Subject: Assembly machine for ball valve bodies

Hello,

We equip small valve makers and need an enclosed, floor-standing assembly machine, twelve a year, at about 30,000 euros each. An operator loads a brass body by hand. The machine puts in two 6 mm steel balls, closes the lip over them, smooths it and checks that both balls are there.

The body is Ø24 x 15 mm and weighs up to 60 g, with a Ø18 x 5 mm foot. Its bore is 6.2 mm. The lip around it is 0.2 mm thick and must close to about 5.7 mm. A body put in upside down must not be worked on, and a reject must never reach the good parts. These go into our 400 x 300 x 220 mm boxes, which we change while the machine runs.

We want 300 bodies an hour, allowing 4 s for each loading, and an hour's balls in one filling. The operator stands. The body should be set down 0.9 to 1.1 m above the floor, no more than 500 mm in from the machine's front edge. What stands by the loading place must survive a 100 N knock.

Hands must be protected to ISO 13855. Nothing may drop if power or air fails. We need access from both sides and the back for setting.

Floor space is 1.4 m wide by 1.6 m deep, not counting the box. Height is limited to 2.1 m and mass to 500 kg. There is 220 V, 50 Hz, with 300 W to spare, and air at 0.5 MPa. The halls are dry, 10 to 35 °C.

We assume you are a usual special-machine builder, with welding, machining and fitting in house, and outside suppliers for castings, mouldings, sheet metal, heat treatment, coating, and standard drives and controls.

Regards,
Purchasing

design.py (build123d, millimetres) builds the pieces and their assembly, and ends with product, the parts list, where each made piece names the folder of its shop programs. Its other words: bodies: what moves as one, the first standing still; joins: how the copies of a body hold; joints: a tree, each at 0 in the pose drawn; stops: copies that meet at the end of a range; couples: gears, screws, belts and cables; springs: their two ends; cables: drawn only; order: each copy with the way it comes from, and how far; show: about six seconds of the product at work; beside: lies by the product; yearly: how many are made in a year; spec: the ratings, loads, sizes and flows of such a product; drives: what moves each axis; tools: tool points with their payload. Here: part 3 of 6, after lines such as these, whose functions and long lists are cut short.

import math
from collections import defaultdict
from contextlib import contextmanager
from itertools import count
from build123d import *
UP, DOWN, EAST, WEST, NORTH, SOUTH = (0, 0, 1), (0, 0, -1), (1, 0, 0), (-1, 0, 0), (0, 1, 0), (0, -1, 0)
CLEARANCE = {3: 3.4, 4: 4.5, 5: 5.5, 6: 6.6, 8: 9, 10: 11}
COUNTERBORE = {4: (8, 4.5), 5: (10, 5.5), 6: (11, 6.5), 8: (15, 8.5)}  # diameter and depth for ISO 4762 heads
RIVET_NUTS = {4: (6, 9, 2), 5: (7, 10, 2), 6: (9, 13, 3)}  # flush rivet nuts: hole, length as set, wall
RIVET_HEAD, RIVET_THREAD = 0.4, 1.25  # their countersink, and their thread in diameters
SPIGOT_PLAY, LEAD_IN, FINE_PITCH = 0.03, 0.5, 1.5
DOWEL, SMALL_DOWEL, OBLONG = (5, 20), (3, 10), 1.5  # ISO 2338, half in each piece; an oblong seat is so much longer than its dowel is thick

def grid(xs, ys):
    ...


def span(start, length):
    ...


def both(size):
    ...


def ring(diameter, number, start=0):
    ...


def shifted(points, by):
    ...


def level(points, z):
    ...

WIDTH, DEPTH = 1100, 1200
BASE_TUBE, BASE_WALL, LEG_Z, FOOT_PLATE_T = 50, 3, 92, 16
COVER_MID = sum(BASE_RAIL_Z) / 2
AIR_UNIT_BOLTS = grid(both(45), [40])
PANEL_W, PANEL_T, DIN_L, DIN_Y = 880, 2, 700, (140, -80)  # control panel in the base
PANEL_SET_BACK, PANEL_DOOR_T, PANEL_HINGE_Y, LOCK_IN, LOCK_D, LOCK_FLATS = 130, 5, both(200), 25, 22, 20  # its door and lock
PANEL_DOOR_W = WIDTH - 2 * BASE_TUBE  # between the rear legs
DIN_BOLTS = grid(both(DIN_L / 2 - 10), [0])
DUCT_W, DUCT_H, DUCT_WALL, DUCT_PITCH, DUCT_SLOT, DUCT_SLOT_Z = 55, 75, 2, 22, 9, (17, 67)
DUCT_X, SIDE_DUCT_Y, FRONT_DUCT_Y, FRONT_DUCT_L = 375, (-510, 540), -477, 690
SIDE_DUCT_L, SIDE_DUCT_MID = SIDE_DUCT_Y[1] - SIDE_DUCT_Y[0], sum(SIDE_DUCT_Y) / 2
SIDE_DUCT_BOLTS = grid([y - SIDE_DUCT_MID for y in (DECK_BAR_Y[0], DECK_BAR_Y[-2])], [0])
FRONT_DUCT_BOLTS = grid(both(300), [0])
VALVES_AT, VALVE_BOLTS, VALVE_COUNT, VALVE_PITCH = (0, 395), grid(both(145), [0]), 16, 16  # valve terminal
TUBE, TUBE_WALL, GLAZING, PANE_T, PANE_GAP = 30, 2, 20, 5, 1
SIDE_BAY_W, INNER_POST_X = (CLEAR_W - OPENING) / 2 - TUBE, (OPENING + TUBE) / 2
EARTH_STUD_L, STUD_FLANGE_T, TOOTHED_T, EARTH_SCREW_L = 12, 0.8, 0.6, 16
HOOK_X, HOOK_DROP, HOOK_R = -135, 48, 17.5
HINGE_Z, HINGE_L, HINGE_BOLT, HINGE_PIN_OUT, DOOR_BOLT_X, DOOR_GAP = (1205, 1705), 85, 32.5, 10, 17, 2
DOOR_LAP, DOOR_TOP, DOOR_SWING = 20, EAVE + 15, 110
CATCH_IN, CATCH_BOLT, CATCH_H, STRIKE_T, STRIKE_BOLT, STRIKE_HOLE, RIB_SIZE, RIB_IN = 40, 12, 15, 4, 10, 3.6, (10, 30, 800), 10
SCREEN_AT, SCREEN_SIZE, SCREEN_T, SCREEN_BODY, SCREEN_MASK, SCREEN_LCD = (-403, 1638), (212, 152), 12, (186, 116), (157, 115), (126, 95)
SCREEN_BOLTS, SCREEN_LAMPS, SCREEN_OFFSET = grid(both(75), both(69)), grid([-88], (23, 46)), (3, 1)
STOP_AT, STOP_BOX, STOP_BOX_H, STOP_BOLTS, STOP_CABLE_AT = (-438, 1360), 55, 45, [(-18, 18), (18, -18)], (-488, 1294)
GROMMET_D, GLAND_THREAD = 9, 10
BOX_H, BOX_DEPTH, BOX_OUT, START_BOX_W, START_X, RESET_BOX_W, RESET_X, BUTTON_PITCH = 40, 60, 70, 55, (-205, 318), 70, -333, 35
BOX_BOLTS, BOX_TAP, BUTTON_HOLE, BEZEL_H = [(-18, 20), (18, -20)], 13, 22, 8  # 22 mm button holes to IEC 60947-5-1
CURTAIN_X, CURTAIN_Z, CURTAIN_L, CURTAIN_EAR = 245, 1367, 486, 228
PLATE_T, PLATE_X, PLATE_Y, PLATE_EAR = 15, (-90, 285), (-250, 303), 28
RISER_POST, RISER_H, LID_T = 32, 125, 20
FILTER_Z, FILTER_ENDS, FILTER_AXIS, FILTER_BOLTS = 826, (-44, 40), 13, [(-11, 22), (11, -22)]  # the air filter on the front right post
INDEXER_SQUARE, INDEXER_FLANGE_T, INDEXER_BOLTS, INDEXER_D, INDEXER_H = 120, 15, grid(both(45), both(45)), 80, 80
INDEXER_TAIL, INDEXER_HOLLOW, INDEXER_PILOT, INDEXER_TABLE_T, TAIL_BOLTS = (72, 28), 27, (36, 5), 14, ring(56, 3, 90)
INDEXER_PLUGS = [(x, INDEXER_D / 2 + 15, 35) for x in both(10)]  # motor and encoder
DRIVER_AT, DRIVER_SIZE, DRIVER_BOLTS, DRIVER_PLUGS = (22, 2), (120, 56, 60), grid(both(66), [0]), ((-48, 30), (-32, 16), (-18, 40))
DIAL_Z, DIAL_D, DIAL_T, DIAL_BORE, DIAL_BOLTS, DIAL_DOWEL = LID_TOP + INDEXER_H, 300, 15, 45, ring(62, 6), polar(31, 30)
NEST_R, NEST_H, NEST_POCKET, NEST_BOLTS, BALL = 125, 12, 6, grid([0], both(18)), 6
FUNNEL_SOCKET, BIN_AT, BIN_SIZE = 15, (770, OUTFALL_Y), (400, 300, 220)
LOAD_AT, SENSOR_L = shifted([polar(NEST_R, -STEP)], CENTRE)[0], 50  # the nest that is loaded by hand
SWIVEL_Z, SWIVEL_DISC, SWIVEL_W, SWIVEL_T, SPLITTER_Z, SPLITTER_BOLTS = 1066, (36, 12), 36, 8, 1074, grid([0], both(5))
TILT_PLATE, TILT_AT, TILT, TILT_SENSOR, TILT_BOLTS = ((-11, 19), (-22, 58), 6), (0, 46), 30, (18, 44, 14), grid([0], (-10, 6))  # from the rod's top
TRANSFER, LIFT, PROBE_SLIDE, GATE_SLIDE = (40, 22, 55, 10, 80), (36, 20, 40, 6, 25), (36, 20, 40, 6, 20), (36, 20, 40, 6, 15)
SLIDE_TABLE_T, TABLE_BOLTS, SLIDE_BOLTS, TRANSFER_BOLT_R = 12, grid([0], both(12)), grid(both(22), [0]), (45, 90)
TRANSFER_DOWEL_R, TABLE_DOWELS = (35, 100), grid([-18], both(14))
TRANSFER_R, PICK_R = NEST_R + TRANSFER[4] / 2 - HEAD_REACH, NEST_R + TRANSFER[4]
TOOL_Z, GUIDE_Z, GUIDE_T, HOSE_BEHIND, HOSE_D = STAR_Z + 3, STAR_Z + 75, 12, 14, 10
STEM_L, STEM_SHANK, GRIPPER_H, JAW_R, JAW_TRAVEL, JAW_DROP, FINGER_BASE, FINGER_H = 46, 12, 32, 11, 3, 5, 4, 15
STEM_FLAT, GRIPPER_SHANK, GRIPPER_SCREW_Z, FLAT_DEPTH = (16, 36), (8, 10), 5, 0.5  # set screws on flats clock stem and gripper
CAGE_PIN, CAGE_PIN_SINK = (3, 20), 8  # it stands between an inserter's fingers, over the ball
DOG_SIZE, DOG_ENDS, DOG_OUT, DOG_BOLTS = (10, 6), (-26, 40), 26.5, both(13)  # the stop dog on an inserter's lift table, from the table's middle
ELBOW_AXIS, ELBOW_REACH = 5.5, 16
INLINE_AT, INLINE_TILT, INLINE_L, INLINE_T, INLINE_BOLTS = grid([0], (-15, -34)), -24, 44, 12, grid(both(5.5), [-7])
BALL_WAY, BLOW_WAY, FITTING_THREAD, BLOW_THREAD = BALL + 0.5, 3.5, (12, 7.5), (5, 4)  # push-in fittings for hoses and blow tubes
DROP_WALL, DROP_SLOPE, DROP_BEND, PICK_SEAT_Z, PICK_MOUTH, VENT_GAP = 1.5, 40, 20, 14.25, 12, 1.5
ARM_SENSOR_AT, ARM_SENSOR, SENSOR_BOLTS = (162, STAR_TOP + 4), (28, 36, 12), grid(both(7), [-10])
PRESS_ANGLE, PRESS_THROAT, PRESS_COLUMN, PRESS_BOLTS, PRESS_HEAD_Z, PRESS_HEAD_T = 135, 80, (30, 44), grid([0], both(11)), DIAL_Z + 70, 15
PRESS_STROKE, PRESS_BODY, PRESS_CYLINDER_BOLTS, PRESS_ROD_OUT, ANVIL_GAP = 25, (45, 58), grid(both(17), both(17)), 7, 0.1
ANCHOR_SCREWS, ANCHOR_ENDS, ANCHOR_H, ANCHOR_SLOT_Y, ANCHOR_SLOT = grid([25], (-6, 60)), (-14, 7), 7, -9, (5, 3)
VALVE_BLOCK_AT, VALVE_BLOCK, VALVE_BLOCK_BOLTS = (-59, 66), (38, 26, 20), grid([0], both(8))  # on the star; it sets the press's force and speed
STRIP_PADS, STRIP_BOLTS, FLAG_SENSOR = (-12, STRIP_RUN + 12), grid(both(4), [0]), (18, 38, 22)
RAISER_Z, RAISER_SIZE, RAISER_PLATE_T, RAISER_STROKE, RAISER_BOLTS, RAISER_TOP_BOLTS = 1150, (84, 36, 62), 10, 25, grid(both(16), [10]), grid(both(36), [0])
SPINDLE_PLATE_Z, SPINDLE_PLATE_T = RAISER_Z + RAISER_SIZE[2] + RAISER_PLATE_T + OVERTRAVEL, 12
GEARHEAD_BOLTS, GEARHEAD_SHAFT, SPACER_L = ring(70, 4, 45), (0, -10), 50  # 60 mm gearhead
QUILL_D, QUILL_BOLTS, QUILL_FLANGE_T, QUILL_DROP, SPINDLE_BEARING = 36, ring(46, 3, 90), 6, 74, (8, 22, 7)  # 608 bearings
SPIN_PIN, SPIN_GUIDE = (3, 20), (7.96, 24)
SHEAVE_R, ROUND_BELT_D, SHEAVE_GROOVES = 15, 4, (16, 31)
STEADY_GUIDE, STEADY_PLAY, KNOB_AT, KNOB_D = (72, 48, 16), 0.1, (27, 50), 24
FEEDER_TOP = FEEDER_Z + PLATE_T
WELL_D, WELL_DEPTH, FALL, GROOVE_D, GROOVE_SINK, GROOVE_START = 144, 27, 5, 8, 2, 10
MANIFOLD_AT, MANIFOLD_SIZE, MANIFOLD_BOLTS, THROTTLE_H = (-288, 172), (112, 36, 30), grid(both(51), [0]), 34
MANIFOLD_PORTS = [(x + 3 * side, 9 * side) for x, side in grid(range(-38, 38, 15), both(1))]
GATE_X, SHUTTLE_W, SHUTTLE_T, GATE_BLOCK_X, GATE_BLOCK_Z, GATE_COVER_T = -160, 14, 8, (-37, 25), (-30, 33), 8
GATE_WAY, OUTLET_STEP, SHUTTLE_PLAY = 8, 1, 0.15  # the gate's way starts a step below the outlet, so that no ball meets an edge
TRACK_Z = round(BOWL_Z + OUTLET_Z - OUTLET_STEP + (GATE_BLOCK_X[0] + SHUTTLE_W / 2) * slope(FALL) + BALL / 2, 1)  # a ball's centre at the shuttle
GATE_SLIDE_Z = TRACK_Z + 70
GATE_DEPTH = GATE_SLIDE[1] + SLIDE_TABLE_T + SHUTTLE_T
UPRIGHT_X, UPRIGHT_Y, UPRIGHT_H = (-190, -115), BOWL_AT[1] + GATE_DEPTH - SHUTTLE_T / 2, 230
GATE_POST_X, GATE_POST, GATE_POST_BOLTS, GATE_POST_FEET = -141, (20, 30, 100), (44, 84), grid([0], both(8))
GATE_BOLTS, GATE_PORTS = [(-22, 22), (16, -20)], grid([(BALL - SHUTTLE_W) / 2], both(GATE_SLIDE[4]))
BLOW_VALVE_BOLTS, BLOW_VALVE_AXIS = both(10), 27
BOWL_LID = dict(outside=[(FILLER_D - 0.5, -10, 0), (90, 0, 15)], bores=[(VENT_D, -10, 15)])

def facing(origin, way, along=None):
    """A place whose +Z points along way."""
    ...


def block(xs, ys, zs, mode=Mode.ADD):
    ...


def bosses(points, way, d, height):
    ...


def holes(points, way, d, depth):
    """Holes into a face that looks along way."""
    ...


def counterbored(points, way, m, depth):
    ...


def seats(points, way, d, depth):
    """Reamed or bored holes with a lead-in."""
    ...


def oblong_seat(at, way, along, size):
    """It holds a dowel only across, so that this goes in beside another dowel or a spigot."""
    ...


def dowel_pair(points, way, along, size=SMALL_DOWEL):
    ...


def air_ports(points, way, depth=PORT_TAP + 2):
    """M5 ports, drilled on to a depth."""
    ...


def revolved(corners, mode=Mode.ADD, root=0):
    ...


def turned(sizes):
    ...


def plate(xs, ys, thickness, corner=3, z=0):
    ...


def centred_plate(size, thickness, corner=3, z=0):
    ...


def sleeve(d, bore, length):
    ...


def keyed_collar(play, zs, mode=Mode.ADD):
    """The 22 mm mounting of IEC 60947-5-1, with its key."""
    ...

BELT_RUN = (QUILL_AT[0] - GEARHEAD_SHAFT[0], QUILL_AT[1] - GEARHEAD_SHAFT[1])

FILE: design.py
def make_bowl_lid():
    with BuildPart() as lid:
        turned(BOWL_LID)
    return lid.part


def make_gate_upright():
    """Stands along Y, with the escapement on its +Z face."""
    track = (GATE_X, TRACK_Z - FEEDER_TOP)
    with BuildPart() as upright:
        plate(UPRIGHT_X, (0, UPRIGHT_H), PLATE_T, 2)
        holes(level(grid([GATE_X], [GATE_SLIDE_Z - FEEDER_TOP + dz for dz, _ in SLIDE_BOLTS]), PLATE_T), UP, CLEARANCE[4], PLATE_T)
        holes(level(shifted(GATE_BOLTS, track), PLATE_T), UP, 5, PLATE_T)
        holes(level(shifted(GATE_PORTS, track), PLATE_T), UP, BLOW_THREAD[0], PLATE_T)
        counterbored(level(grid([GATE_POST_X], GATE_POST_BOLTS), PLATE_T), UP, 6, PLATE_T)
    return upright.part


GATE_QUEUE = Pos(-SHUTTLE_W / 2, (GATE_WAY - BALL) / 2, GATE_DEPTH - SHUTTLE_T - SHUTTLE_PLAY) * Rot(0, 0, -FALL)  # the way's end at the shuttle


def make_gate_block():
    """The balls roll along X from the bowl's outlet, down a way that the cover closes; the shuttle slides along Y in the open channel."""
    with BuildPart() as gate:
        plate(GATE_BLOCK_X, GATE_BLOCK_Z, GATE_DEPTH, 1)
        block(both(SHUTTLE_W / 2 + SHUTTLE_PLAY), both(50), (GATE_DEPTH - SHUTTLE_T - SHUTTLE_PLAY, GATE_DEPTH), Mode.SUBTRACT)
        with Locations(GATE_QUEUE):
            block((GATE_BLOCK_X[0], BALL), both(GATE_WAY / 2), (0, GATE_DEPTH), Mode.SUBTRACT)
        holes(level(GATE_BOLTS, GATE_DEPTH), UP, CLEARANCE[5], GATE_DEPTH)
        holes(level(GATE_PORTS, 0), DOWN, BLOW_WAY, GATE_DEPTH - SHUTTLE_T)
    return gate.part


def make_gate_cover():
    with BuildPart() as cover:
        plate(GATE_BLOCK_X, GATE_BLOCK_Z, GATE_COVER_T, 1)
        holes(level(GATE_BOLTS, GATE_COVER_T), UP, CLEARANCE[5], GATE_COVER_T)
        holes(level(GATE_PORTS, GATE_COVER_T), UP, FITTING_THREAD[0], GATE_COVER_T)  # M12 x 1.5 for the hoses' fittings
    return cover.part


SHUTTLE_HEAD = GATE_SLIDE_Z + GATE_SLIDE[4] / 2 - TRACK_Z


def make_shuttle():
    """Its two pockets take turns at the queue: each stroke brings one ball to a hose."""
    with BuildPart() as shuttle:
        with BuildSketch() as outline:
            with Locations((0, SHUTTLE_HEAD)):
                Rectangle(36, 18)
                Rectangle(SHUTTLE_W, 20 + SHUTTLE_HEAD, align=(Align.CENTER, Align.MAX))
            fillet(outline.vertices().group_by(Axis.Y)[-2].filter_by(lambda v: abs(v.X) < SHUTTLE_W), 3.5)
            with Locations(*grid([-SHUTTLE_W / 2], (0, GATE_SLIDE[4]))):
                SlotOverall(2 * BALL + 0.2, BALL + 0.6, mode=Mode.SUBTRACT)
        extrude(amount=SHUTTLE_T - SHUTTLE_PLAY)
        holes([(x, SHUTTLE_HEAD, 0) for _, x in TABLE_BOLTS], DOWN, CLEARANCE[4], SHUTTLE_T)
    return shuttle.part


# ---------------------------------------------------------------- bought: fasteners
def hex_socket(z, across, depth):
    with BuildSketch(Plane.XY.offset(z)) as socket:
        RegularPolygon(across / 2, 6, major_radius=False)
    extrude(socket.sketch, amount=-depth, mode=Mode.SUBTRACT)


def shank(m, length):
    return [(0, -length), (m / 2 - 0.4, -length), (m / 2, 0.4 - length)]


def make_cap_screw(m, length):
    head, key = {3: (5.5, 2.5), 4: (7, 3), 5: (8.5, 4), 6: (10, 5), 8: (13, 6), 10: (16, 8)}[m]
    with BuildPart() as bolt:
        revolved([*shank(m, length), (m / 2, 0), (head / 2, 0), (head / 2, 0.9 * m), (0.45 * head, m), (0, m)])
        hex_socket(m, key, 0.55 * m)
    return bolt.part


def make_pan_screw(m, length):
    head, height = {3: (5.6, 2.4), 4: (8, 3.1), 5: (9.5, 3.7), 6: (12, 4.6)}[m]
    with BuildPart() as bolt:
        revolved([*shank(m, length), (m / 2, 0), (head / 2, 0), (head / 2, 0.45 * height), (0.3 * head, height), (0, height)])
        for size in ((0.8 * m, 0.2 * m), (0.2 * m, 0.8 * m)):
            block(both(size[0] / 2), both(size[1] / 2), (0.4 * height, height), Mode.SUBTRACT)
    return bolt.part


def make_flat_screw(m, length):
    with BuildPart() as bolt:
        revolved([*shank(m, length), (m / 2, -0.62 * m), (1.12 * m, 0), (0, 0)])
        hex_socket(0, 0.65 * m, 0.4 * m)
    return bolt.part


def make_set_screw(m, length):
    with BuildPart() as bolt:
        revolved([*shank(m, length), (m / 2, 0), (0, 0)])
        hex_socket(0, m / 2, m / 2)
    return bolt.part


def hexagon(across, z0, z1):
    with BuildSketch(Plane.XY.offset(z0)) as flats:
        RegularPolygon(across / 2, 6, major_radius=False)
    extrude(flats.sketch, amount=z1 - z0)


def nut(m, across, height):
    with BuildPart() as piece:
        hexagon(across, 0, height)
        holes([(0, 0, height)], UP, m, height)
    return piece.part


def make_rivet_nut(m, sizes=None):
    """As set: the thin part of its shank has folded into a bulge between the wall and the thread."""
    d, length, wall = sizes or RIVET_NUTS[m]
    r, thread = d / 2, RIVET_THREAD * m - length
    with BuildPart() as piece:
        revolved([(m / 2, -length), (r, -length), (r, thread - 0.4), (r + 1.1, thread), (r + 1.1, -wall), (r, -wall), (r, -RIVET_HEAD), (r + RIVET_HEAD, 0),
                  (m / 2 + 0.3, 0), (m / 2 + 0.3, thread), (m / 2, thread)])
    return piece.part


def make_earth_nut():
    return nut(5, 8, 4.7)


def make_earth_stud():
    with BuildPart() as stud:
        revolved([(0, 0), (3.25, 0), (3.25, STUD_FLANGE_T), (2.5, STUD_FLANGE_T), (2.5, EARTH_STUD_L), (0, EARTH_STUD_L)])
    return stud.part


def make_toothed_washer():
    """Pressed flat, with its teeth through the paint."""
    with BuildPart() as washer:
        bosses([(0, 0, 0)], UP, 10, TOOTHED_T)
        holes([(0, 0, TOOTHED_T)], UP, 5.3, TOOTHED_T)
        with PolarLocations(5, 8):
            Box(2.4, 1.2, 3 * TOOTHED_T, mode=Mode.SUBTRACT)
    return washer.part


def make_shelf_nut():
    return nut(5, 8, 4.7)


def make_stop_nut():
    return nut(5, 8, 4.7)


KNOB_STUD = 30


def knurled_knob(d, hub, head):
    with BuildPart() as knob:
        revolved([*shank(5, KNOB_STUD), (2.5, 0), (6, 0), (6, hub), (d / 2, hub), (d / 2, hub + head), (0, hub + head)])
        fillet(knob.edges().sort_by(Axis.Z)[-1], head / 4)
        holes(level(ring(d + 0.6, d), hub + head), UP, 1.6, head)
    return knob.part


def make_steady_knob():
    return knurled_knob(KNOB_D, 5, 12)


def make_thumb_screw():
    return knurled_knob(16, 6, 4)


def make_sensor_nut():
    return nut(8, 13, 4)


def make_gland_nut():
    return nut(16, 24, 8)


def make_dowel(d, length):
    r, lead = d / 2, d / 10
    with BuildPart() as pin:
        revolved([(0, 0), (r - lead, 0), (r, lead), (r, length - lead), (r - lead, length), (0, length)])
    return pin.part


def make_drive_pin():
    d, length = SPIN_PIN
    with BuildPart() as pin:
        add(make_dowel(d, length))
        holes([(0, 0, length)], UP, 0.6 * d, length)
        block(both(0.1), (0, d), (0, length), Mode.SUBTRACT)
    return pin.part

def push_in_fitting(tube, bore, thread, across, height, socket):
    (m, length), collar = thread, tube / 2 + 2
    with BuildPart() as fitting:
        revolved([(0, -length), (m / 2, -length), (m / 2, 0), (across / 2 - 0.2, 0), (across / 2 - 0.2, height - 3), (collar - 1, height - 3),
                  (collar - 1, height - 1.5), (collar, height - 1.5), (collar, height), (0, height)])
        hexagon(across, 0, 0.3 * height)
        holes([(0, 0, height)], UP, tube, socket)
        holes([(0, 0, height)], UP, bore, height + length)
    return fitting.part


HOSE_FITTING, TUBE_FITTING = (25, 18), (18, 14)  # height, and how far the hose or tube goes in


def make_hose_fitting():
    return push_in_fitting(HOSE_D, HOSE_D - 2 * DROP_WALL, FITTING_THREAD, 17, *HOSE_FITTING)


def make_tube_fitting():
    return push_in_fitting(4, 2.5, BLOW_THREAD, 10, *TUBE_FITTING)


def make_elbow_throttle():
    """Its barrel swivels about the needle, and is drawn along +X."""
    m, length = BLOW_THREAD
    with BuildPart() as elbow:
        revolved([(0, -length), (m / 2, -length), (m / 2, 0), (4.8, 0), (4.8, 11), (2, 11), (2, 15), (3.5, 15), (3.5, 18), (0, 18)])
        hexagon(7, 11, 13)
        bosses([(0, 0, ELBOW_AXIS)], EAST, 8.4, ELBOW_REACH)
        holes([(ELBOW_REACH, 0, ELBOW_AXIS)], EAST, 4, 10)
    return elbow.part


def make_jet_throttle():
    with BuildPart() as throttle:
        add(push_in_fitting(4, 2.5, BLOW_THREAD, 11, THROTTLE_H, TUBE_FITTING[1]))
        bosses([(0, -4, 16)], SOUTH, 5, 6)
        bosses([(0, -10, 16)], SOUTH, 8, 4)
    return throttle.part


def make_inline_throttle():
    with BuildPart() as throttle:
        plate(both(9), (-10, 5), INLINE_T, 1.5)
        bosses([(3 - INLINE_L / 2, 0, INLINE_T / 2)], EAST, 9, INLINE_L - 6)
        bosses([(-INLINE_L / 2, 0, INLINE_T / 2)], EAST, 7, INLINE_L)
        bosses([(0, 0, INLINE_T)], UP, 5, 6)
        bosses([(0, 0, INLINE_T + 6)], UP, 9, 4)
        holes([(INLINE_L / 2, 0, INLINE_T / 2)], EAST, 4, INLINE_L)
        holes(level(INLINE_BOLTS, INLINE_T), UP, CLEARANCE[3], INLINE_T)
    return throttle.part


def make_levelling_foot():
    with BuildPart() as foot:
        revolved([(0, 0), (40, 0), (40, 10), (14, 20), (8, 20), (8, LEG_Z + 30), (0, LEG_Z + 30)])
        hexagon(24, LEG_Z - FOOT_PLATE_T - 13, LEG_Z - FOOT_PLATE_T)
    return foot.part


def make_gland():
    with BuildPart() as gland:
        revolved([(0, -GLAND_THREAD), (8, -GLAND_THREAD), (8, 5.5), (10.6, 5.5), (10.6, 19), (7.6, 25), (0, 25)])
        hexagon(19, 0, 3.5)
        holes([(0, 0, 25)], UP, HOSE_D + 0.2, 25 + GLAND_THREAD)
    return gland.part


def make_grommet():
    with BuildPart() as grommet:
        turned(dict(outside=[(GROMMET_D + 0.4, -PANE_T, 0), (12, 0, 1.5)], bores=[(6.2, -PANE_T, 1.5)]))
    return grommet.part


def make_tie_anchor():
    with BuildPart() as anchor:
        plate(both(PRESS_HEAD_T / 2), ANCHOR_ENDS, ANCHOR_H, 2)
        with Locations((0, ANCHOR_SLOT_Y, ANCHOR_H / 2)):
            Box(PRESS_HEAD_T, *ANCHOR_SLOT, mode=Mode.SUBTRACT)
        counterbored([(0, 0, ANCHOR_H)], UP, 4, ANCHOR_H)
    return anchor.part


def make_hose_hook():
    with BuildPart() as hook:
        Torus(HOOK_R, 2.5, rotation=(90, 0, 0))
        bosses([(0, 0, HOOK_R)], UP, 4, HOOK_DROP - HOOK_R + 9)
        bosses([(0, 0, HOOK_DROP - 3)], UP, 10, 3)
    return hook.part


# ---------------------------------------------------------------- bought: bearings and belts
def make_spindle_bearing_inner():
    return sleeve(12.5, SPINDLE_BEARING[0], SPINDLE_BEARING[2])


def make_spindle_bearing_outer():
    return sleeve(SPINDLE_BEARING[1], 12.56, SPINDLE_BEARING[2])


def make_round_belt():
    span, r = math.hypot(*BELT_RUN), SHEAVE_R
    with BuildPart() as belt:
        with BuildLine():
            Line((0, -r), (span, -r))
            ThreePointArc((span, -r), (span + r, 0), (span, r))
            Line((span, r), (0, r))
            ThreePointArc((0, r), (-r, 0), (0, -r))
        with BuildSketch(Plane((0, -r, 0), z_dir=EAST)):
            Circle(ROUND_BELT_D / 2 - 0.02)
        sweep()
    return belt.part


# ---------------------------------------------------------------- bought: motors and cylinders
INDEXER_TABLE_Z = INDEXER_H - INDEXER_TABLE_T
INDEXER_ROTOR = [(60, 20, 46), (70, 46, 58), (60, 58, INDEXER_TABLE_Z)]  # the output's steps inside the case


def make_indexer():
    """The case of the hollow servo indexer, on its mounting face."""
    tail, drop = INDEXER_TAIL
    with BuildPart() as case:
        turned(dict(outside=[(tail - SPIGOT_PLAY, -drop, 0), (INDEXER_D, 0, INDEXER_TABLE_Z - 0.5)]))
        centred_plate((INDEXER_SQUARE, INDEXER_SQUARE), INDEXER_FLANGE_T, 10)
        bosses(INDEXER_PLUGS, SOUTH, 16, 20)
        for d, z0, z1 in INDEXER_ROTOR:
            holes([(0, 0, z1 + 0.03)], UP, d + 0.06, z1 - z0 + 0.06)
        holes([(0, 0, -drop)], DOWN, INDEXER_HOLLOW, INDEXER_H)
        seats([(0, 0, -drop)], DOWN, *INDEXER_PILOT)
        holes(level(TAIL_BOLTS, -drop), DOWN, 5, 12)
        holes(level(INDEXER_BOLTS, 0), DOWN, CLEARANCE[8], INDEXER_FLANGE_T)
    return case.part


def make_indexer_table():
    with BuildPart() as table:
        turned(dict(outside=[*INDEXER_ROTOR, (INDEXER_D, INDEXER_TABLE_Z, INDEXER_H), (DIAL_BORE - SPIGOT_PLAY, INDEXER_H, INDEXER_H + 10)],
                    bores=[(INDEXER_HOLLOW, INDEXER_ROTOR[0][1], INDEXER_H + 10)]))
        holes(level(DIAL_BOLTS, INDEXER_H), UP, 6, INDEXER_TABLE_T - 1)
        oblong_seat((*DIAL_DOWEL, INDEXER_H), UP, (*DIAL_DOWEL, 0), DOWEL)
    return table.part


def make_servo_driver():
    """Two plugs at the front serve the indexer; supply, fieldbus and safe stop come in behind."""
    width, depth, height = DRIVER_SIZE
    with BuildPart() as driver:
        centred_plate(DRIVER_SIZE, height, 4)
        centred_plate((width + 24, 24), 3)
        for z in range(12, height, 12):
            block((-8, width / 2 - 6), span(-depth / 2, 5), span(z - 2, 4), Mode.SUBTRACT)
        bosses([(x, -depth / 2, z) for x, z in DRIVER_PLUGS[:2]], SOUTH, 14, PORT_L)
        bosses([(-x, depth / 2, z) for x, z in DRIVER_PLUGS], NORTH, 14, PORT_L)
        holes(level(DRIVER_BOLTS, 3), UP, CLEARANCE[4], 3)
    return driver.part


SPINDLE_MOTOR_Z, SPINDLE_MOTOR_LEAD = SPINDLE_PLATE_Z + SPINDLE_PLATE_T + SPACER_L, 66


def make_spindle_motor():
    with BuildPart() as motor:
        centred_plate((60, 60), 39.5, 5)
        centred_plate((60, 60), 10, 5, 40)
        turned(dict(outside=[(58, 30, 112), (59.5, 112, 126)]))
        bosses([(26, 0, SPINDLE_MOTOR_LEAD)], EAST, 12, 8)
        holes([(*GEARHEAD_SHAFT, 0)], DOWN, 8.06, 20)
        holes([(*GEARHEAD_SHAFT, 12)], DOWN, 18.06, 8)
        holes(level(GEARHEAD_BOLTS, 0), DOWN, 4, 10)
    return motor.part


def make_spindle_motor_shaft():
    with BuildPart() as shaft:
        turned(dict(outside=[(8, -34, 12.03), (18, 12.03, 19.97)]))
        block(both(4), (FLAT_DEPTH - 4, -4), (-34, -9), Mode.SUBTRACT)
    return shaft.part


def slide_length(size):
    return size[2] + 2 * size[3] + size[4]


def slide_ports(size, side):
    return [(x, side * size[0] / 2, size[1] / 2) for x in both(slide_length(size) / 2 - 10)]


def slide_rail(size, play, mode):
    height = size[1]
    with BuildSketch(Plane.YZ) as rail:
        Polygon((-4 - play, height), (4 + play, height), (6.5 + play, height + 6 + play), (-6.5 - play, height + 6 + play), align=None)
    extrude(rail.sketch, amount=slide_length(size) / 2, both=True, mode=mode)


PORT_L = 11
TRANSFER_BOLTS = grid([r - TRANSFER_R for r in TRANSFER_BOLT_R], [0])
TRANSFER_PORTS, LIFT_PORTS = [(slide_length(TRANSFER) / 2, y, TRANSFER[1] / 2) for y in both(11)], slide_ports(LIFT, -1)
DOG_THREADS = [(x, -LIFT[0] / 2, DOG_OUT) for x in DOG_BOLTS]


def slide_body(size, bolts, side):
    """Cylinder, rail, end buffers, two ports and a groove for the reed switches."""
    width, height, _, end, _ = size
    half = slide_length(size) / 2
    with BuildPart() as body:
        block(both(half), both(width / 2), (0, height))
        slide_rail(size, 0, Mode.ADD)
        for way in (-1, 1):
            block((way * half, way * (half - end)), both(width / 2 - 4), (height, height + 8))
        block(both(half), (-side * width / 2, -side * (width / 2 - 3)), (height / 2 - 2, height / 2 + 2), Mode.SUBTRACT)
        holes(level(bolts, 0), DOWN, 4, 12)
        if size == TRANSFER:
            air_ports(TRANSFER_PORTS, EAST)
            dowel_pair([(r - TRANSFER_R, 0, 0) for r in TRANSFER_DOWEL_R], DOWN, EAST)
        elif size == LIFT:
            air_ports(LIFT_PORTS, SOUTH)
        else:
            bosses(slide_ports(size, side), (0, side, 0), 9, PORT_L)
    return body.part


def slide_table(size):
    width, height, length, _, _ = size
    with BuildPart() as table:
        block(both(length / 2), both(width / 2), (height + 0.5, height + SLIDE_TABLE_T))
        slide_rail(size, 0.04, Mode.SUBTRACT)
        holes(level(TABLE_BOLTS, height + SLIDE_TABLE_T), UP, 4, 10)
        if size == TRANSFER:
            dowel_pair(level(TABLE_DOWELS, height + SLIDE_TABLE_T), UP, NORTH)
        if size == LIFT:
            holes(DOG_THREADS, SOUTH, 3, 8)
    return table.part


def make_transfer_slide():
    return slide_body(TRANSFER, TRANSFER_BOLTS, 1)


def make_transfer_table():
    return slide_table(TRANSFER)


def make_lift_slide():
    return slide_body(LIFT, SLIDE_BOLTS, -1)


def make_lift_table():
    return slide_table(LIFT)


def make_probe_slide():
    return slide_body(PROBE_SLIDE, SLIDE_BOLTS, -1)


def make_probe_table():
    return slide_table(PROBE_SLIDE)


def make_gate_slide():
    return slide_body(GATE_SLIDE, SLIDE_BOLTS, -1)


def make_gate_table():
    return slide_table(GATE_SLIDE)


GRIPPER_PORTS = [(-10, y, -16) for y in both(19)]


def make_gripper():
    """Its jaws move along Y; the flat on its shank looks along +X."""
    d, length = GRIPPER_SHANK
    with BuildPart() as gripper:
        turned(dict(outside=[(30, 10 - GRIPPER_H, 0), (d - SPIGOT_PLAY, 0, length)]))
        block((d / 2 - FLAT_DEPTH, d), both(d), (1, length), Mode.SUBTRACT)
        block(both(8), both(18), (-GRIPPER_H, 10 - GRIPPER_H))
        for x, y, z in GRIPPER_PORTS:
            bosses([(0, y, z)], (0, -y, 0), 6, 6)
            bosses([(x, y, z)], EAST, 7, 14)
        for side in (-1, 1):
            way = (side * (JAW_R - JAW_TRAVEL - 4), side * (JAW_R + 4))
            block(both(3.04), way, (-GRIPPER_H, 4 - GRIPPER_H), Mode.SUBTRACT)
            block(both(5.04), way, (3.96 - GRIPPER_H, 8.04 - GRIPPER_H), Mode.SUBTRACT)
        holes([(0, 0, -GRIPPER_H)], DOWN, CAGE_PIN[0], CAGE_PIN_SINK)
    return gripper.part


def make_jaw():
    with BuildPart() as jaw:
        block(both(4), both(5), (4, 8))
        block(both(4), both(3), (-0.2, 4))
        block(both(4), both(4), (-JAW_DROP, -0.2))
        holes([(0, 0, -JAW_DROP)], DOWN, 3, 6)
    return jaw.part


PRESS_PORTS, PISTON_T = [(0, PRESS_BODY[0] / 2, z) for z in (10, 46)], 12


def make_press_cylinder():
    with BuildPart() as cylinder:
        centred_plate((PRESS_BODY[0], PRESS_BODY[0]), PRESS_BODY[1], 5)
        holes([(0, 0, 8)], DOWN, 32.06, PRESS_STROKE + PISTON_T)
        holes([(0, 0, 0)], DOWN, 16.06, 8)
        holes(level(PRESS_CYLINDER_BOLTS, 0), DOWN, CLEARANCE[5], PRESS_BODY[1])
        bosses(PRESS_PORTS, NORTH, 11, PORT_L)
    return cylinder.part


def make_press_piston():
    with BuildPart() as piston:
        turned(dict(outside=[(16, -PRESS_ROD_OUT, 8 + PRESS_STROKE), (32, 8 + PRESS_STROKE, 8 + PRESS_STROKE + PISTON_T)]))
        holes([(0, 0, -PRESS_ROD_OUT)], DOWN, 8, 15)
    return piston.part


RAISER_PORTS, RAISER_RODS = [(x, -RAISER_SIZE[1] / 2, 28) for x in (4, 35)], grid(both(28), [0])


def make_spindle_raiser():
    width, depth, height = RAISER_SIZE
    with BuildPart() as body:
        centred_plate((width, depth), height, 2)
        holes([(0, 0, 10)], DOWN, 20.06, RAISER_STROKE + PISTON_T)
        holes([(0, 0, height)], UP, 10.06, 20)
        holes(level(RAISER_RODS, height), UP, 10.06, height)
        holes([(x, -depth / 2, z) for x, z in RAISER_BOLTS], SOUTH, CLEARANCE[6], depth)
        bosses(RAISER_PORTS, SOUTH, 11, PORT_L)
        bosses([(-30, -depth / 2, z) for z in (28, 48)], SOUTH, 13, 2)
    return body.part


def make_raiser_yoke():
    width, depth, height = RAISER_SIZE
    with BuildPart() as yoke:
        centred_plate((width - 2, depth - 6), RAISER_PLATE_T, 2, height)
        bosses(level(RAISER_RODS, 2), UP, 10, height - 2)
        turned(dict(outside=[(20, 10, 10 + PISTON_T), (10, 10 + PISTON_T, height + 2)]))
        holes(level(RAISER_TOP_BOLTS, height), DOWN, 5, RAISER_PLATE_T)
    return yoke.part


# ---------------------------------------------------------------- bought: air and sensors
def valve_x(k):
    return (k - (VALVE_COUNT - 1) / 2) * VALVE_PITCH


def make_valve_terminal():
    with BuildPart() as terminal:
        centred_plate((310, 60), 24, 2)
        for k in range(VALVE_COUNT):
            block([valve_x(k) + dx for dx in both(7.5)], both(42), (24, 56))
        bosses([(valve_x(k), y, 56) for k in range(VALVE_COUNT) for y in both(9)], UP, 9, 8)
        holes(level(VALVE_BOLTS, 24), UP, CLEARANCE[5], 24)
    return terminal.part


def make_air_unit():
    """Filter-regulator with its gauge, pressure switch and soft-start and dump valves."""
    with BuildPart() as unit:
        block(both(60), (0, 52), (0, 48))
        bosses([(30, 0, 25)], SOUTH, 38, 85)
        bosses([(30, 52, 25)], NORTH, 30, 32)
        bosses([(30, 26, 48)], UP, 40, 16)
        block((-48, -16), (52, 90), (8, 40))
        holes(level(AIR_UNIT_BOLTS, 0), DOWN, 5, 12)
    return unit.part


MANIFOLD_INLET = (MANIFOLD_SIZE[0] / 2, -9, 20)


def make_air_manifold():
    height = MANIFOLD_SIZE[2]
    with BuildPart() as manifold:
        centred_plate(MANIFOLD_SIZE, height, 1)
        air_ports(level(MANIFOLD_PORTS, height), UP)
        air_ports([MANIFOLD_INLET], EAST)
        counterbored(level(MANIFOLD_BOLTS, height), UP, 4, height)
    return manifold.part


BONNET_RIM = (9.5, 8)  # a regulator's knob is pushed home over this rim, which locks its setting


def make_blow_valve():
    with BuildPart() as valve:
        centred_plate((36, 24), 2 * BLOW_VALVE_AXIS, 3)
        bosses([(0, -12, BLOW_VALVE_AXIS)], SOUTH, 16, 22)
        with BuildSketch(Plane((0, -34, BLOW_VALVE_AXIS), x_dir=EAST, z_dir=SOUTH)):
            RegularPolygon(*BONNET_RIM)
        extrude(amount=6)
        bosses([(0, 12, BLOW_VALVE_AXIS + z) for z in both(12)], NORTH, 10, 18)
        counterbored(level(grid(BLOW_VALVE_BOLTS, [0]), 24), UP, 4, 24)
        holes(level(grid(BLOW_VALVE_BOLTS, [0]), 24), DOWN, COUNTERBORE[4][0], 2 * BLOW_VALVE_AXIS)
    return valve.part


def make_blow_knob():
    with BuildPart() as knob:
        turned(dict(outside=[(26, 0, 26), (20, 26, 40)]))
        holes([(0, 0, 0)], DOWN, 16, 6)
        with BuildSketch(Plane.XY.offset(6)):
            RegularPolygon(*BONNET_RIM)
        extrude(amount=6, mode=Mode.SUBTRACT)
        holes(level(ring(21, 12), 40), UP, 2.5, 14)
    return knob.part


VALVE_BLOCK_PORTS = [(-VALVE_BLOCK[0] / 2 - 4, y, z) for y, z in grid(both(6), (6, 15))]


def make_rear_valve_block():
    height = VALVE_BLOCK[2]
    with BuildPart() as valves:
        centred_plate(VALVE_BLOCK, height, 1)
        for x in both(11.5):
            plate(span(x - 6.5, 13), both(10), 26, 2, height)
            bosses([(x, 0, height + 26)], UP, 9, 8)
        bosses(VALVE_BLOCK_PORTS, EAST, 7, 4)
        holes(level(VALVE_BLOCK_BOLTS, height), UP, CLEARANCE[4], height)
    return valves.part


def make_air_filter():
    """It lies along Y on its bracket, with a push-in fitting at each end."""
    with BuildPart() as unit:
        centred_plate((RISER_POST, 54), 3)
        block(both(5), both(14), (3, FILTER_AXIS))
        bosses([(0, -16, FILTER_AXIS)], NORTH, 19, 32)
        for end in FILTER_ENDS:
            way = (0, math.copysign(1, end), 0)
            bosses([(0, 0, FILTER_AXIS)], way, 9, abs(end))
            with BuildSketch(Plane((0, end, FILTER_AXIS), x_dir=UP, z_dir=way).offset(-8)):
                RegularPolygon(6.5, 6, major_radius=False)
            extrude(amount=-8)
            holes([(0, end, FILTER_AXIS)], way, 4, 12)
        holes(level(FILTER_BOLTS, 3), UP, CLEARANCE[4], 3)
    return unit.part


def make_barrel_sensor():
    with BuildPart() as sensor:
        turned(dict(outside=[(8, 0, SENSOR_L - 6), (6.5, SENSOR_L - 6, SENSOR_L)]))
    return sensor.part


SENSOR_PIVOT = (-14, 0, 1.5)


def make_sensor_bracket():
    with BuildPart() as bracket:
        block(both(5), both(5), (0, 3))
        block((SENSOR_PIVOT[0] - 4, 5), (5, 7), (-3, 6))
        holes([(0, 0, 3)], UP, CLEARANCE[4], 3)
    return bracket.part


def make_rod_sensor():
    """Drawn about the pivot on which its bracket clamps it."""
    with BuildPart() as sensor:
        block(both(6), both(5), (-19.5, 6.5))
        bosses([(-6, 0, -12)], WEST, 7, 2)
    return sensor.part


def make_tilted_sensor():
    width, _, depth = TILT_SENSOR
    with BuildPart() as sensor:
        centred_plate(TILT_SENSOR, depth, 3)
        bosses([(-width / 2, y, depth / 2) for y in (-2, 8)], WEST, 8, 1.5)
        holes(level(TILT_BOLTS, depth), UP, CLEARANCE[3], depth)
    return sensor.part


def make_arm_sensor():
    with BuildPart() as sensor:
        centred_plate(ARM_SENSOR, ARM_SENSOR[2], 1.5)
        bosses([(0, 10, 0)], DOWN, 8, 1.5)
        holes(level(SENSOR_BOLTS, 0), DOWN, CLEARANCE[3], ARM_SENSOR[2])
    return sensor.part


def make_flag_sensor():
    height = FLAG_SENSOR[2]
    with BuildPart() as sensor:
        centred_plate(FLAG_SENSOR, height, 2, -height)
        bosses([(0, 12, -height)], DOWN, 8, 1.5)
        holes(level(STRIP_BOLTS, 0), UP, 3, 8)
    return sensor.part


SPLITTER_L = 22


def make_sensor_splitter():
    with BuildPart() as splitter:
        centred_plate((16, 20), SPLITTER_L, 2)
        bosses([(-14, 0, 14)], EAST, 11, 28)
        holes(level(SPLITTER_BOLTS, 0), DOWN, CLEARANCE[4], SPLITTER_L)
    return splitter.part


def lamp(d, height):
    with BuildPart() as lens:
        bosses([(0, 0, 0)], UP, d, height)
        fillet(lens.edges().sort_by(Axis.Z)[-1], 0.4 * min(d, height))
    return lens.part


def make_sensor_lamp():
    return lamp(11, 12)


def make_tilted_lamp():
    return lamp(8, 5)


def make_switch_lamp():
    return lamp(4, 2)


def make_light_curtain():
    """Drawn for the left post; its ears reach out along -X."""
    with BuildPart() as curtain:
        with BuildSketch(Plane.XZ):
            RectangleRounded(18, 22, 3, align=(Align.CENTER, Align.MIN))
        extrude(amount=CURTAIN_L / 2, both=True)
        for y in both(CURTAIN_EAR):
            block((-33, 0), (y - 13, y + 13), (0, 3))
        holes([(CURTAIN_X - INNER_POST_X, y, 3) for y in both(CURTAIN_EAR)], UP, CLEARANCE[5], 3)
    return curtain.part


# ---------------------------------------------------------------- bought: controls
def make_touchscreen():
    with BuildPart() as case:
        centred_plate(SCREEN_SIZE, SCREEN_T, 3)
        chamfer(case.edges().group_by(Axis.Z)[-1], 1.5)
        centred_plate(SCREEN_BODY, 50, 3, -50)
        block(*[[at + d for d in both(size / 2)] for at, size in zip(SCREEN_OFFSET, SCREEN_MASK)], (SCREEN_T - 3, SCREEN_T), Mode.SUBTRACT)
        holes(level(SCREEN_LAMPS, SCREEN_T), UP, 4, 2)
        holes(level(SCREEN_BOLTS, 0), DOWN, 4, 8)
    return case.part


def make_screen_frame():
    with BuildPart() as frame:
        with BuildSketch():
            Rectangle(*SCREEN_MASK)
            Rectangle(*SCREEN_LCD, mode=Mode.SUBTRACT)
        extrude(amount=2)
    return frame.part


def make_screen_glass():
    with BuildPart() as glass:
        Box(*SCREEN_LCD, 1.5, align=(Align.CENTER, Align.CENTER, Align.MIN))
    return glass.part


def make_screen_lamp():
    return lamp(4, 2.5)


def button_box(size, height, buttons, bolts, outlet):
    with BuildPart() as box:
        centred_plate(size, height - 10.5, 4)
        centred_plate([s - 1 for s in size], 0.5, 3.5, height - 10.5)
        centred_plate(size, 10, 4, height - 10)
        fillet(box.edges().group_by(Axis.Z)[-1], 1.5)
        holes(level(buttons, height), UP, BUTTON_HOLE, 25)
        holes(level(bolts, 0), DOWN, 4, BOX_TAP)
        holes([(x * size[0] / 2 - 7 * x, x * size[1] / 2 - 7 * x, height) for x in (-1, 1)], UP, 7, 2.5)  # lid screws
        bosses([(outlet[0] * size[0] / 2, outlet[1] * size[1] / 2, 16)], outlet, 15, 14)
    return box.part


def make_stop_box():
    return button_box((STOP_BOX, STOP_BOX), STOP_BOX_H, [(0, 0)], STOP_BOLTS, SOUTH)


def make_start_box():
    return button_box((START_BOX_W, BOX_DEPTH), BOX_H, [(0, 0)], BOX_BOLTS, WEST)


def make_reset_box():
    return button_box((RESET_BOX_W, BOX_DEPTH), BOX_H, grid(both(BUTTON_PITCH / 2), [0]), BOX_BOLTS, EAST)


def make_button_bezel():
    with BuildPart() as bezel:
        centred_plate((26, 26), BEZEL_H, 1.5)
        bosses([(0, 0, 0)], DOWN, BUTTON_HOLE, 22)
    return bezel.part


def make_button_cap():
    with BuildPart() as cap:
        centred_plate((21, 21), 4, 1.5)
        chamfer(cap.edges().group_by(Axis.Z)[-1], 0.8)
    return cap.part


def make_stop_collar():
    with BuildPart() as collar:
        turned(dict(outside=[(BUTTON_HOLE, -22, 0), (27, 0, BEZEL_H - 2)]))
    return collar.part


def mushroom(d):
    with BuildPart() as head:
        revolved([(0, 0), (d / 2 - 3, 0), (d / 2, 9), (d / 2, 17), (0, 17)])
        fillet(head.edges().group_by(Axis.Z)[-1], 5)
    return head.part


def make_large_mushroom():
    return mushroom(38)


def make_small_mushroom():
    return mushroom(32)


def make_switch_handle():
    with BuildPart() as handle:
        centred_plate((64, 64), 10, 4)
        bosses([(0, 0, 10)], UP, 46, 8)
        block(both(6), both(26), (18, 34))
        keyed_collar(0, (-12, 0))
    return handle.part


def make_main_switch():
    with BuildPart() as switch:
        centred_plate((48, 54), 45, 3, -45)
        keyed_collar(0, (-12, 0), Mode.SUBTRACT)
    return switch.part


RAIL_H = 7.5  # top-hat rail 35 x 7.5 to EN 60715


def make_din_rail():
    with BuildPart() as rail:
        block(both(DIN_L / 2), both(13.5), (0, RAIL_H))
        block(both(DIN_L / 2), both(17.5), (RAIL_H - 1, RAIL_H))
        block(both(DIN_L / 2), both(12.5), (1, RAIL_H), Mode.SUBTRACT)
        holes(level(DIN_BOLTS, 1), UP, CLEARANCE[4], 1)
    return rail.part


RAIL_UNITS = {"Breaker": (36, 85, 70, 0, -300), "Power supply": (55, 125, 100, 0, -230), "Controller": (280, 90, 85, 0, -30),
              "Safety relay": (45, 100, 110, 0, 160), "Contactor": (45, 80, 85, 0, 230), "Backup contactor": (45, 80, 85, 0, 285),
              "Terminal strip": (312, 48, 42, 1, -60), "Spindle relay": (24, 80, 100, 1, 200), "Spindle capacitor": (24, 60, 50, 1, 250)}


def row(number, pitch):
    return [(k - (number - 1) / 2) * pitch for k in range(number)]


def terminals(width):
    return row(width // 12, 12)


def duct_slots(length):
    return row((length - 20) // DUCT_PITCH, DUCT_PITCH)


def rail_unit(name):
    """A case with stepped terminal rows and the clip that grips the rail."""
    width, height, depth = RAIL_UNITS[name][:3]
    with BuildPart() as unit:
        block(both(width / 2), both(height / 2), (RAIL_H, RAIL_H + 0.6 * depth))
        block(both(width / 2), both(0.3 * height), (RAIL_H, RAIL_H + depth))
        block(both(width / 2), both(21), (RAIL_H - 3, RAIL_H))
        block(both(width / 2), both(16), (RAIL_H - 3, RAIL_H), Mode.SUBTRACT)
        block(both(width / 2), both(17.5), (RAIL_H - 1, RAIL_H), Mode.SUBTRACT)
        holes([(x, y, RAIL_H + 0.6 * depth) for x in terminals(width) for y in both(0.4 * height)], UP, 5, 4)
    return unit.part


def duct(length, bolts):
    with BuildPart() as trough:
        block(both(length / 2), both(DUCT_W / 2), (0, DUCT_H - DUCT_WALL))
        block(both(length / 2), both(DUCT_W / 2 - DUCT_WALL), (DUCT_WALL, DUCT_H), Mode.SUBTRACT)
        with BuildSketch(Plane.XZ):
            with Locations(*grid(duct_slots(length), [sum(DUCT_SLOT_Z) / 2])):
                SlotOverall(DUCT_SLOT_Z[1] - DUCT_SLOT_Z[0], DUCT_SLOT, rotation=90)
        extrude(amount=DUCT_W, both=True, mode=Mode.SUBTRACT)
        holes(level(bolts, DUCT_WALL), UP, CLEARANCE[5], DUCT_WALL)
    return trough.part


def duct_lid(length):
    with BuildPart() as lid:
        block(both(length / 2), both(DUCT_W / 2 + 1), (DUCT_H - 6, DUCT_H))
        block(both(length / 2), both(DUCT_W / 2), (0, DUCT_H - DUCT_WALL), Mode.SUBTRACT)
    return lid.part


def make_side_duct():
    return duct(SIDE_DUCT_L, SIDE_DUCT_BOLTS)


def make_side_duct_lid():
    return duct_lid(SIDE_DUCT_L)


def make_front_duct():
    return duct(FRONT_DUCT_L, FRONT_DUCT_BOLTS)


def make_front_duct_lid():
    return duct_lid(FRONT_DUCT_L)


# ---------------------------------------------------------------- bought: door fittings and bin
HINGE_LEAF_T, KNUCKLE = 6, 21


def make_hinge_leaf():
    with BuildPart() as leaf:
        block((6, 25), both(HINGE_L / 2), (0, HINGE_LEAF_T))
        for side in (-1, 1):
            block((0, 7), (side * KNUCKLE, side * HINGE_L / 2), (0, HINGE_PIN_OUT))
            bosses([(0, side * KNUCKLE, HINGE_PIN_OUT)], (0, side, 0), 10, HINGE_L / 2 - KNUCKLE)
        bosses([(0, -KNUCKLE, HINGE_PIN_OUT)], NORTH, 5, 2 * KNUCKLE)
        with BuildSketch(Plane.XZ):  # the nose that the open flap stops on
            with Locations(Pos(0, HINGE_PIN_OUT) * Rot(0, 0, -DOOR_SWING)):
                Polygon((-6, 1), (-9, 1), (-9, 4), (1, 11), (2.5, 7), (-2, 5.5), align=None)
        extrude(amount=10, both=True)
        holes([(TUBE / 2, y, HINGE_LEAF_T) for y in both(HINGE_BOLT)], UP, CLEARANCE[5], HINGE_LEAF_T)
    return leaf.part


def make_hinge_flap():
    with BuildPart() as flap:
        block((-28, -5.5), both(HINGE_L / 2), (PANE_T, PANE_T + HINGE_LEAF_T))
        block((-6, 0), both(KNUCKLE - 0.1), (PANE_T, PANE_T + HINGE_LEAF_T))
        bosses([(0, 0.1 - KNUCKLE, HINGE_PIN_OUT)], NORTH, 10, 2 * KNUCKLE - 0.2)
        holes([(0, KNUCKLE, HINGE_PIN_OUT)], NORTH, 5.06, 2 * KNUCKLE)
        holes([(-DOOR_BOLT_X, y, PANE_T) for y in both(HINGE_BOLT)], DOWN, 5, HINGE_LEAF_T)
    return flap.part


def make_door_catch():
    with BuildPart() as catch:
        block(both(20), (-CATCH_H, 0), (-TUBE / 2 - 7, -STRIKE_T))
        holes([(x, 0, -TUBE / 2) for x in both(CATCH_BOLT)], NORTH, CLEARANCE[4], CATCH_H)
    return catch.part


def make_strike_plate():
    with BuildPart() as strike:
        plate(both(18), (1 - CATCH_H, -1), STRIKE_T, 1, -STRIKE_T)
        holes([(x, -CATCH_H / 2, 0) for x in both(STRIKE_BOLT)], UP, 3, STRIKE_T)
    return strike.part


LOCK_L, LOCK_GRIP, LOCK_TONGUE_T = 18, BASE_TUBE + 0.1, 4


def make_lock_body():
    """z = 0 is the door's inner face."""
    with BuildPart() as body:
        turned(dict(outside=[(LOCK_D, PANEL_DOOR_T - LOCK_L, PANEL_DOOR_T)]))
        block(both(LOCK_FLATS / 2), both(LOCK_D), both(LOCK_L), Mode.INTERSECT)
        turned(dict(outside=[(28, PANEL_DOOR_T, PANEL_DOOR_T + 5)]))
        holes([(0, 0, PANEL_DOOR_T + 5)], UP, 10.06, LOCK_L + 5)
        holes([(0, 0, PANEL_DOOR_T + 5)], UP, 17.06, 10)
    return body.part


def make_lock_spindle():
    """A square key turns it; its square end drives the tongue."""
    with BuildPart() as spindle:
        turned(dict(outside=[(10, -LOCK_GRIP, PANEL_DOOR_T - 4.97), (17, PANEL_DOOR_T - 4.97, PANEL_DOOR_T - 2)]))
        block(both(4), both(4), (PANEL_DOOR_T - 2, PANEL_DOOR_T + 5))
        block(both(3), both(3), (0.2 - LOCK_TONGUE_T - LOCK_GRIP, -LOCK_GRIP))
        holes([(0, 0, 0.2 - LOCK_TONGUE_T - LOCK_GRIP)], DOWN, 4, 12)
    return spindle.part


def make_lock_tongue():
    with BuildPart() as tongue:
        plate((-LOCK_IN - 15, 9), both(9), LOCK_TONGUE_T, 4, -LOCK_GRIP - LOCK_TONGUE_T)
        block(both(3.02), both(3.02), (-2 * LOCK_GRIP, 0), Mode.SUBTRACT)
    return tongue.part


def make_lock_nut():
    return nut(LOCK_D, 27, 5)


def make_parts_bin():
    width, length, height = BIN_SIZE
    with BuildPart() as tray:
        centred_plate((width, length), height, 5)
        block(both(width / 2 - 3), both(length / 2 - 3), (3, height), Mode.SUBTRACT)
        with BuildSketch(Plane.YZ):
            with Locations((0, height - 40)):
                SlotOverall(110, 30)
        extrude(amount=width, both=True, mode=Mode.SUBTRACT)
    return tray.part


# ---------------------------------------------------------------- putting it together
# Thread locker goes on all set screws, the studs of ram and centre post, and every screw of the arms; it is no piece
PLACES, BODIES, JOINS, JOINTS, DRIVES, STOPS, ORDER = defaultdict(list), defaultdict(list, frame=[]), [], [], [], [], []
BENCH = [ORDER]  # the steps being written: the machine's, or those of a group built aside
HERE = Location()


def direction(at, way):
    return [round(v, 5) for v in (at * Pos(*way)).position - at.position]


def point(at, place=(0, 0, 0)):
    return [round(v, 3) for v in (at * Pos(*place)).position]


def copy_of(piece, place, body="frame"):
    PLACES[piece].append(place)
    name = f"{piece}-{len(PLACES[piece])}"
    BODIES[body].append(name)
    return name


def step(names, way=UP, travel=150, **words):
    BENCH[-1].append({"put": names, **(words or {"from": list(way), "travel": travel})})
    return names if len(names) > 1 else names[0]


def put(piece, *places, way=UP, travel=150, body="frame"):
    return step([copy_of(piece, place, body) for place in places], way, travel)


def put_unit(*parts, way=UP, travel=150):
    """The parts of one bought unit, each as (piece, place, body)."""
    return step([copy_of(*part) for part in parts], way, travel)


def screw(size, points, way, at=HERE, body="frame"):
    """Screws such as "Cap M4x12", their heads on the points of at, driven in against way."""
    kind, thread = size.split()
    return put(f"{kind} screw {thread}", *[at * facing(p, way) for p in points], way=direction(at, way), travel=int(thread.split("x")[1]) + 5, body=body)


@contextmanager
def group(name, way=UP, travel=300, **words):
    BENCH.append([])
    yield
    ORDER.append({"group": name, "steps": BENCH.pop()})
    step(["@" + name], way, travel, **words)


def join(first, others, how):
    JOINS.extend([first, other, how] for other in ([others] if isinstance(others, str) else others))


def dowels(points, way, into, at=HERE, body="frame", piece="Dowel"):
    """Pressed half way into a face that looks along way."""
    length = (DOWEL if piece == "Dowel" else SMALL_DOWEL)[1]
    names = [copy_of(piece, at * facing(p, way) * Pos(0, 0, -length / 2), body) for p in points]
    step(names, direction(at, way), length + 10)
    join(into, names, "press")


def joint(name, kind, on, at, axis, limits=None, **words):
    """A joint that moves the body of its own name, at the origin of at."""
    JOINTS.append({"name": name, "type": kind, "on": on, "moves": name, "at": point(at), "axis": direction(at, axis), **({"range": list(limits)} if limits else {}), **words})


def air_axis(name, on, at, axis, limits, parts, newtons, speed, **words):
    """A slide that its cylinder drives, at 0.5 MPa rated and 0.7 at most, and that ends on the cylinder's own buffers.
    With its valve unpowered, or the air dumped, two pilot checks trap the air on both sides of the piston and hold it."""
    joint(name, "slide", on, at, axis, limits, **words)
    DRIVES.append({"joint": name, "by": parts, "rated": newtons, "peak": round(1.4 * newtons), "speed": speed, "brake": True})
    STOPS.extend({"joint": name, "at": end, "between": parts} for end in limits)


# The four faces of the machine: X to the right, Y up from the floor, Z outward.
FRONT, RIGHT = facing((0, -DEPTH / 2, 0), SOUTH, EAST), facing((WIDTH / 2, 0, 0), EAST, NORTH)

REAR, LEFT = facing((0, DEPTH / 2, 0), NORTH, WEST), facing((-WIDTH / 2, 0, 0), WEST, SOUTH)
PANEL_DOOR = REAR * Pos(PANEL_DOOR_W / 2, COVER_MID)
WELDED = []  # copies of the weldment in hand, with the two far corners of each


def weld_in(piece, face, xs, ys, behind=0, turn=HERE, seams=4):
    """A tube that fills xs by ys of a face, welded to the members that it touches most."""
    size = min(xs[1] - xs[0], ys[1] - ys[0])
    upright = Rot(0, 0, 90 if ys[1] - ys[0] > size else 0)
    name = put(piece, face * Pos(sum(xs) / 2, sum(ys) / 2, -behind - size / 2) * upright * turn, way=direction(face, UP), travel=behind + 2 * size)
    box = [sorted(pair) for pair in zip(point(face, (xs[0], ys[0], -behind - size)), point(face, (xs[1], ys[1], -behind)))]
    laps = [(sorted(min(a[1], b[1]) - max(a[0], b[0]) for a, b in zip(box, other)), copy) for copy, other in WELDED]
    touched = sorted((lap[1] * lap[2], copy) for lap, copy in laps if abs(lap[0]) < 0.01 and lap[1] > 10)
    join(name, [copy for _, copy in touched[-seams:]], "weld")
    WELDED.append((name, box))
    return name


def rivet_nuts(m, points, way, at=HERE, sheet=None, kind="Rivet nut"):
    """Set after coating, in a sheet or in the tubes that the points lie on."""
    names = [copy_of(f"{kind} M{m}", at * facing(p, way)) for p in points]
    step(names, direction(at, way), 20)
    for name, spot in zip(names, (point(at, p) for p in points)):
        join(name, sheet or next(tube for tube, box in WELDED if all(low - 0.01 < v < high + 0.01 for v, (low, high) in zip(spot, box))), "crimp")


def earth_stud(place, way, tube):
    """Welded on before coating, and masked."""
    at = facing(place, way)
    join(put("Earth stud", at, way=way, travel=20), tube, "weld")
    put("Toothed washer", at * Pos(0, 0, STUD_FLANGE_T), way=way, travel=20)
    put("Earth nut", at * Pos(0, 0, STUD_FLANGE_T + TOOTHED_T), way=way, travel=20)


def earth_screw(size, at, body="frame"):
    put("Toothed washer", at, way=direction(at, UP), travel=20, body=body)
    screw(size, [(0, 0, TOOTHED_T)], UP, at, body)


def earth_post(at, thickness, body="frame"):
    """Through a sheet whose inner face is at; the paint is masked off under both washers."""
    earth_screw(f"Pan M5x{EARTH_SCREW_L}", at * Pos(0, 0, thickness), body)
    for piece, z in (("Toothed washer", 0), ("Earth nut", -TOOTHED_T)):
        put(piece, at * facing((0, 0, z), DOWN), way=direction(at, DOWN), travel=20, body=body)
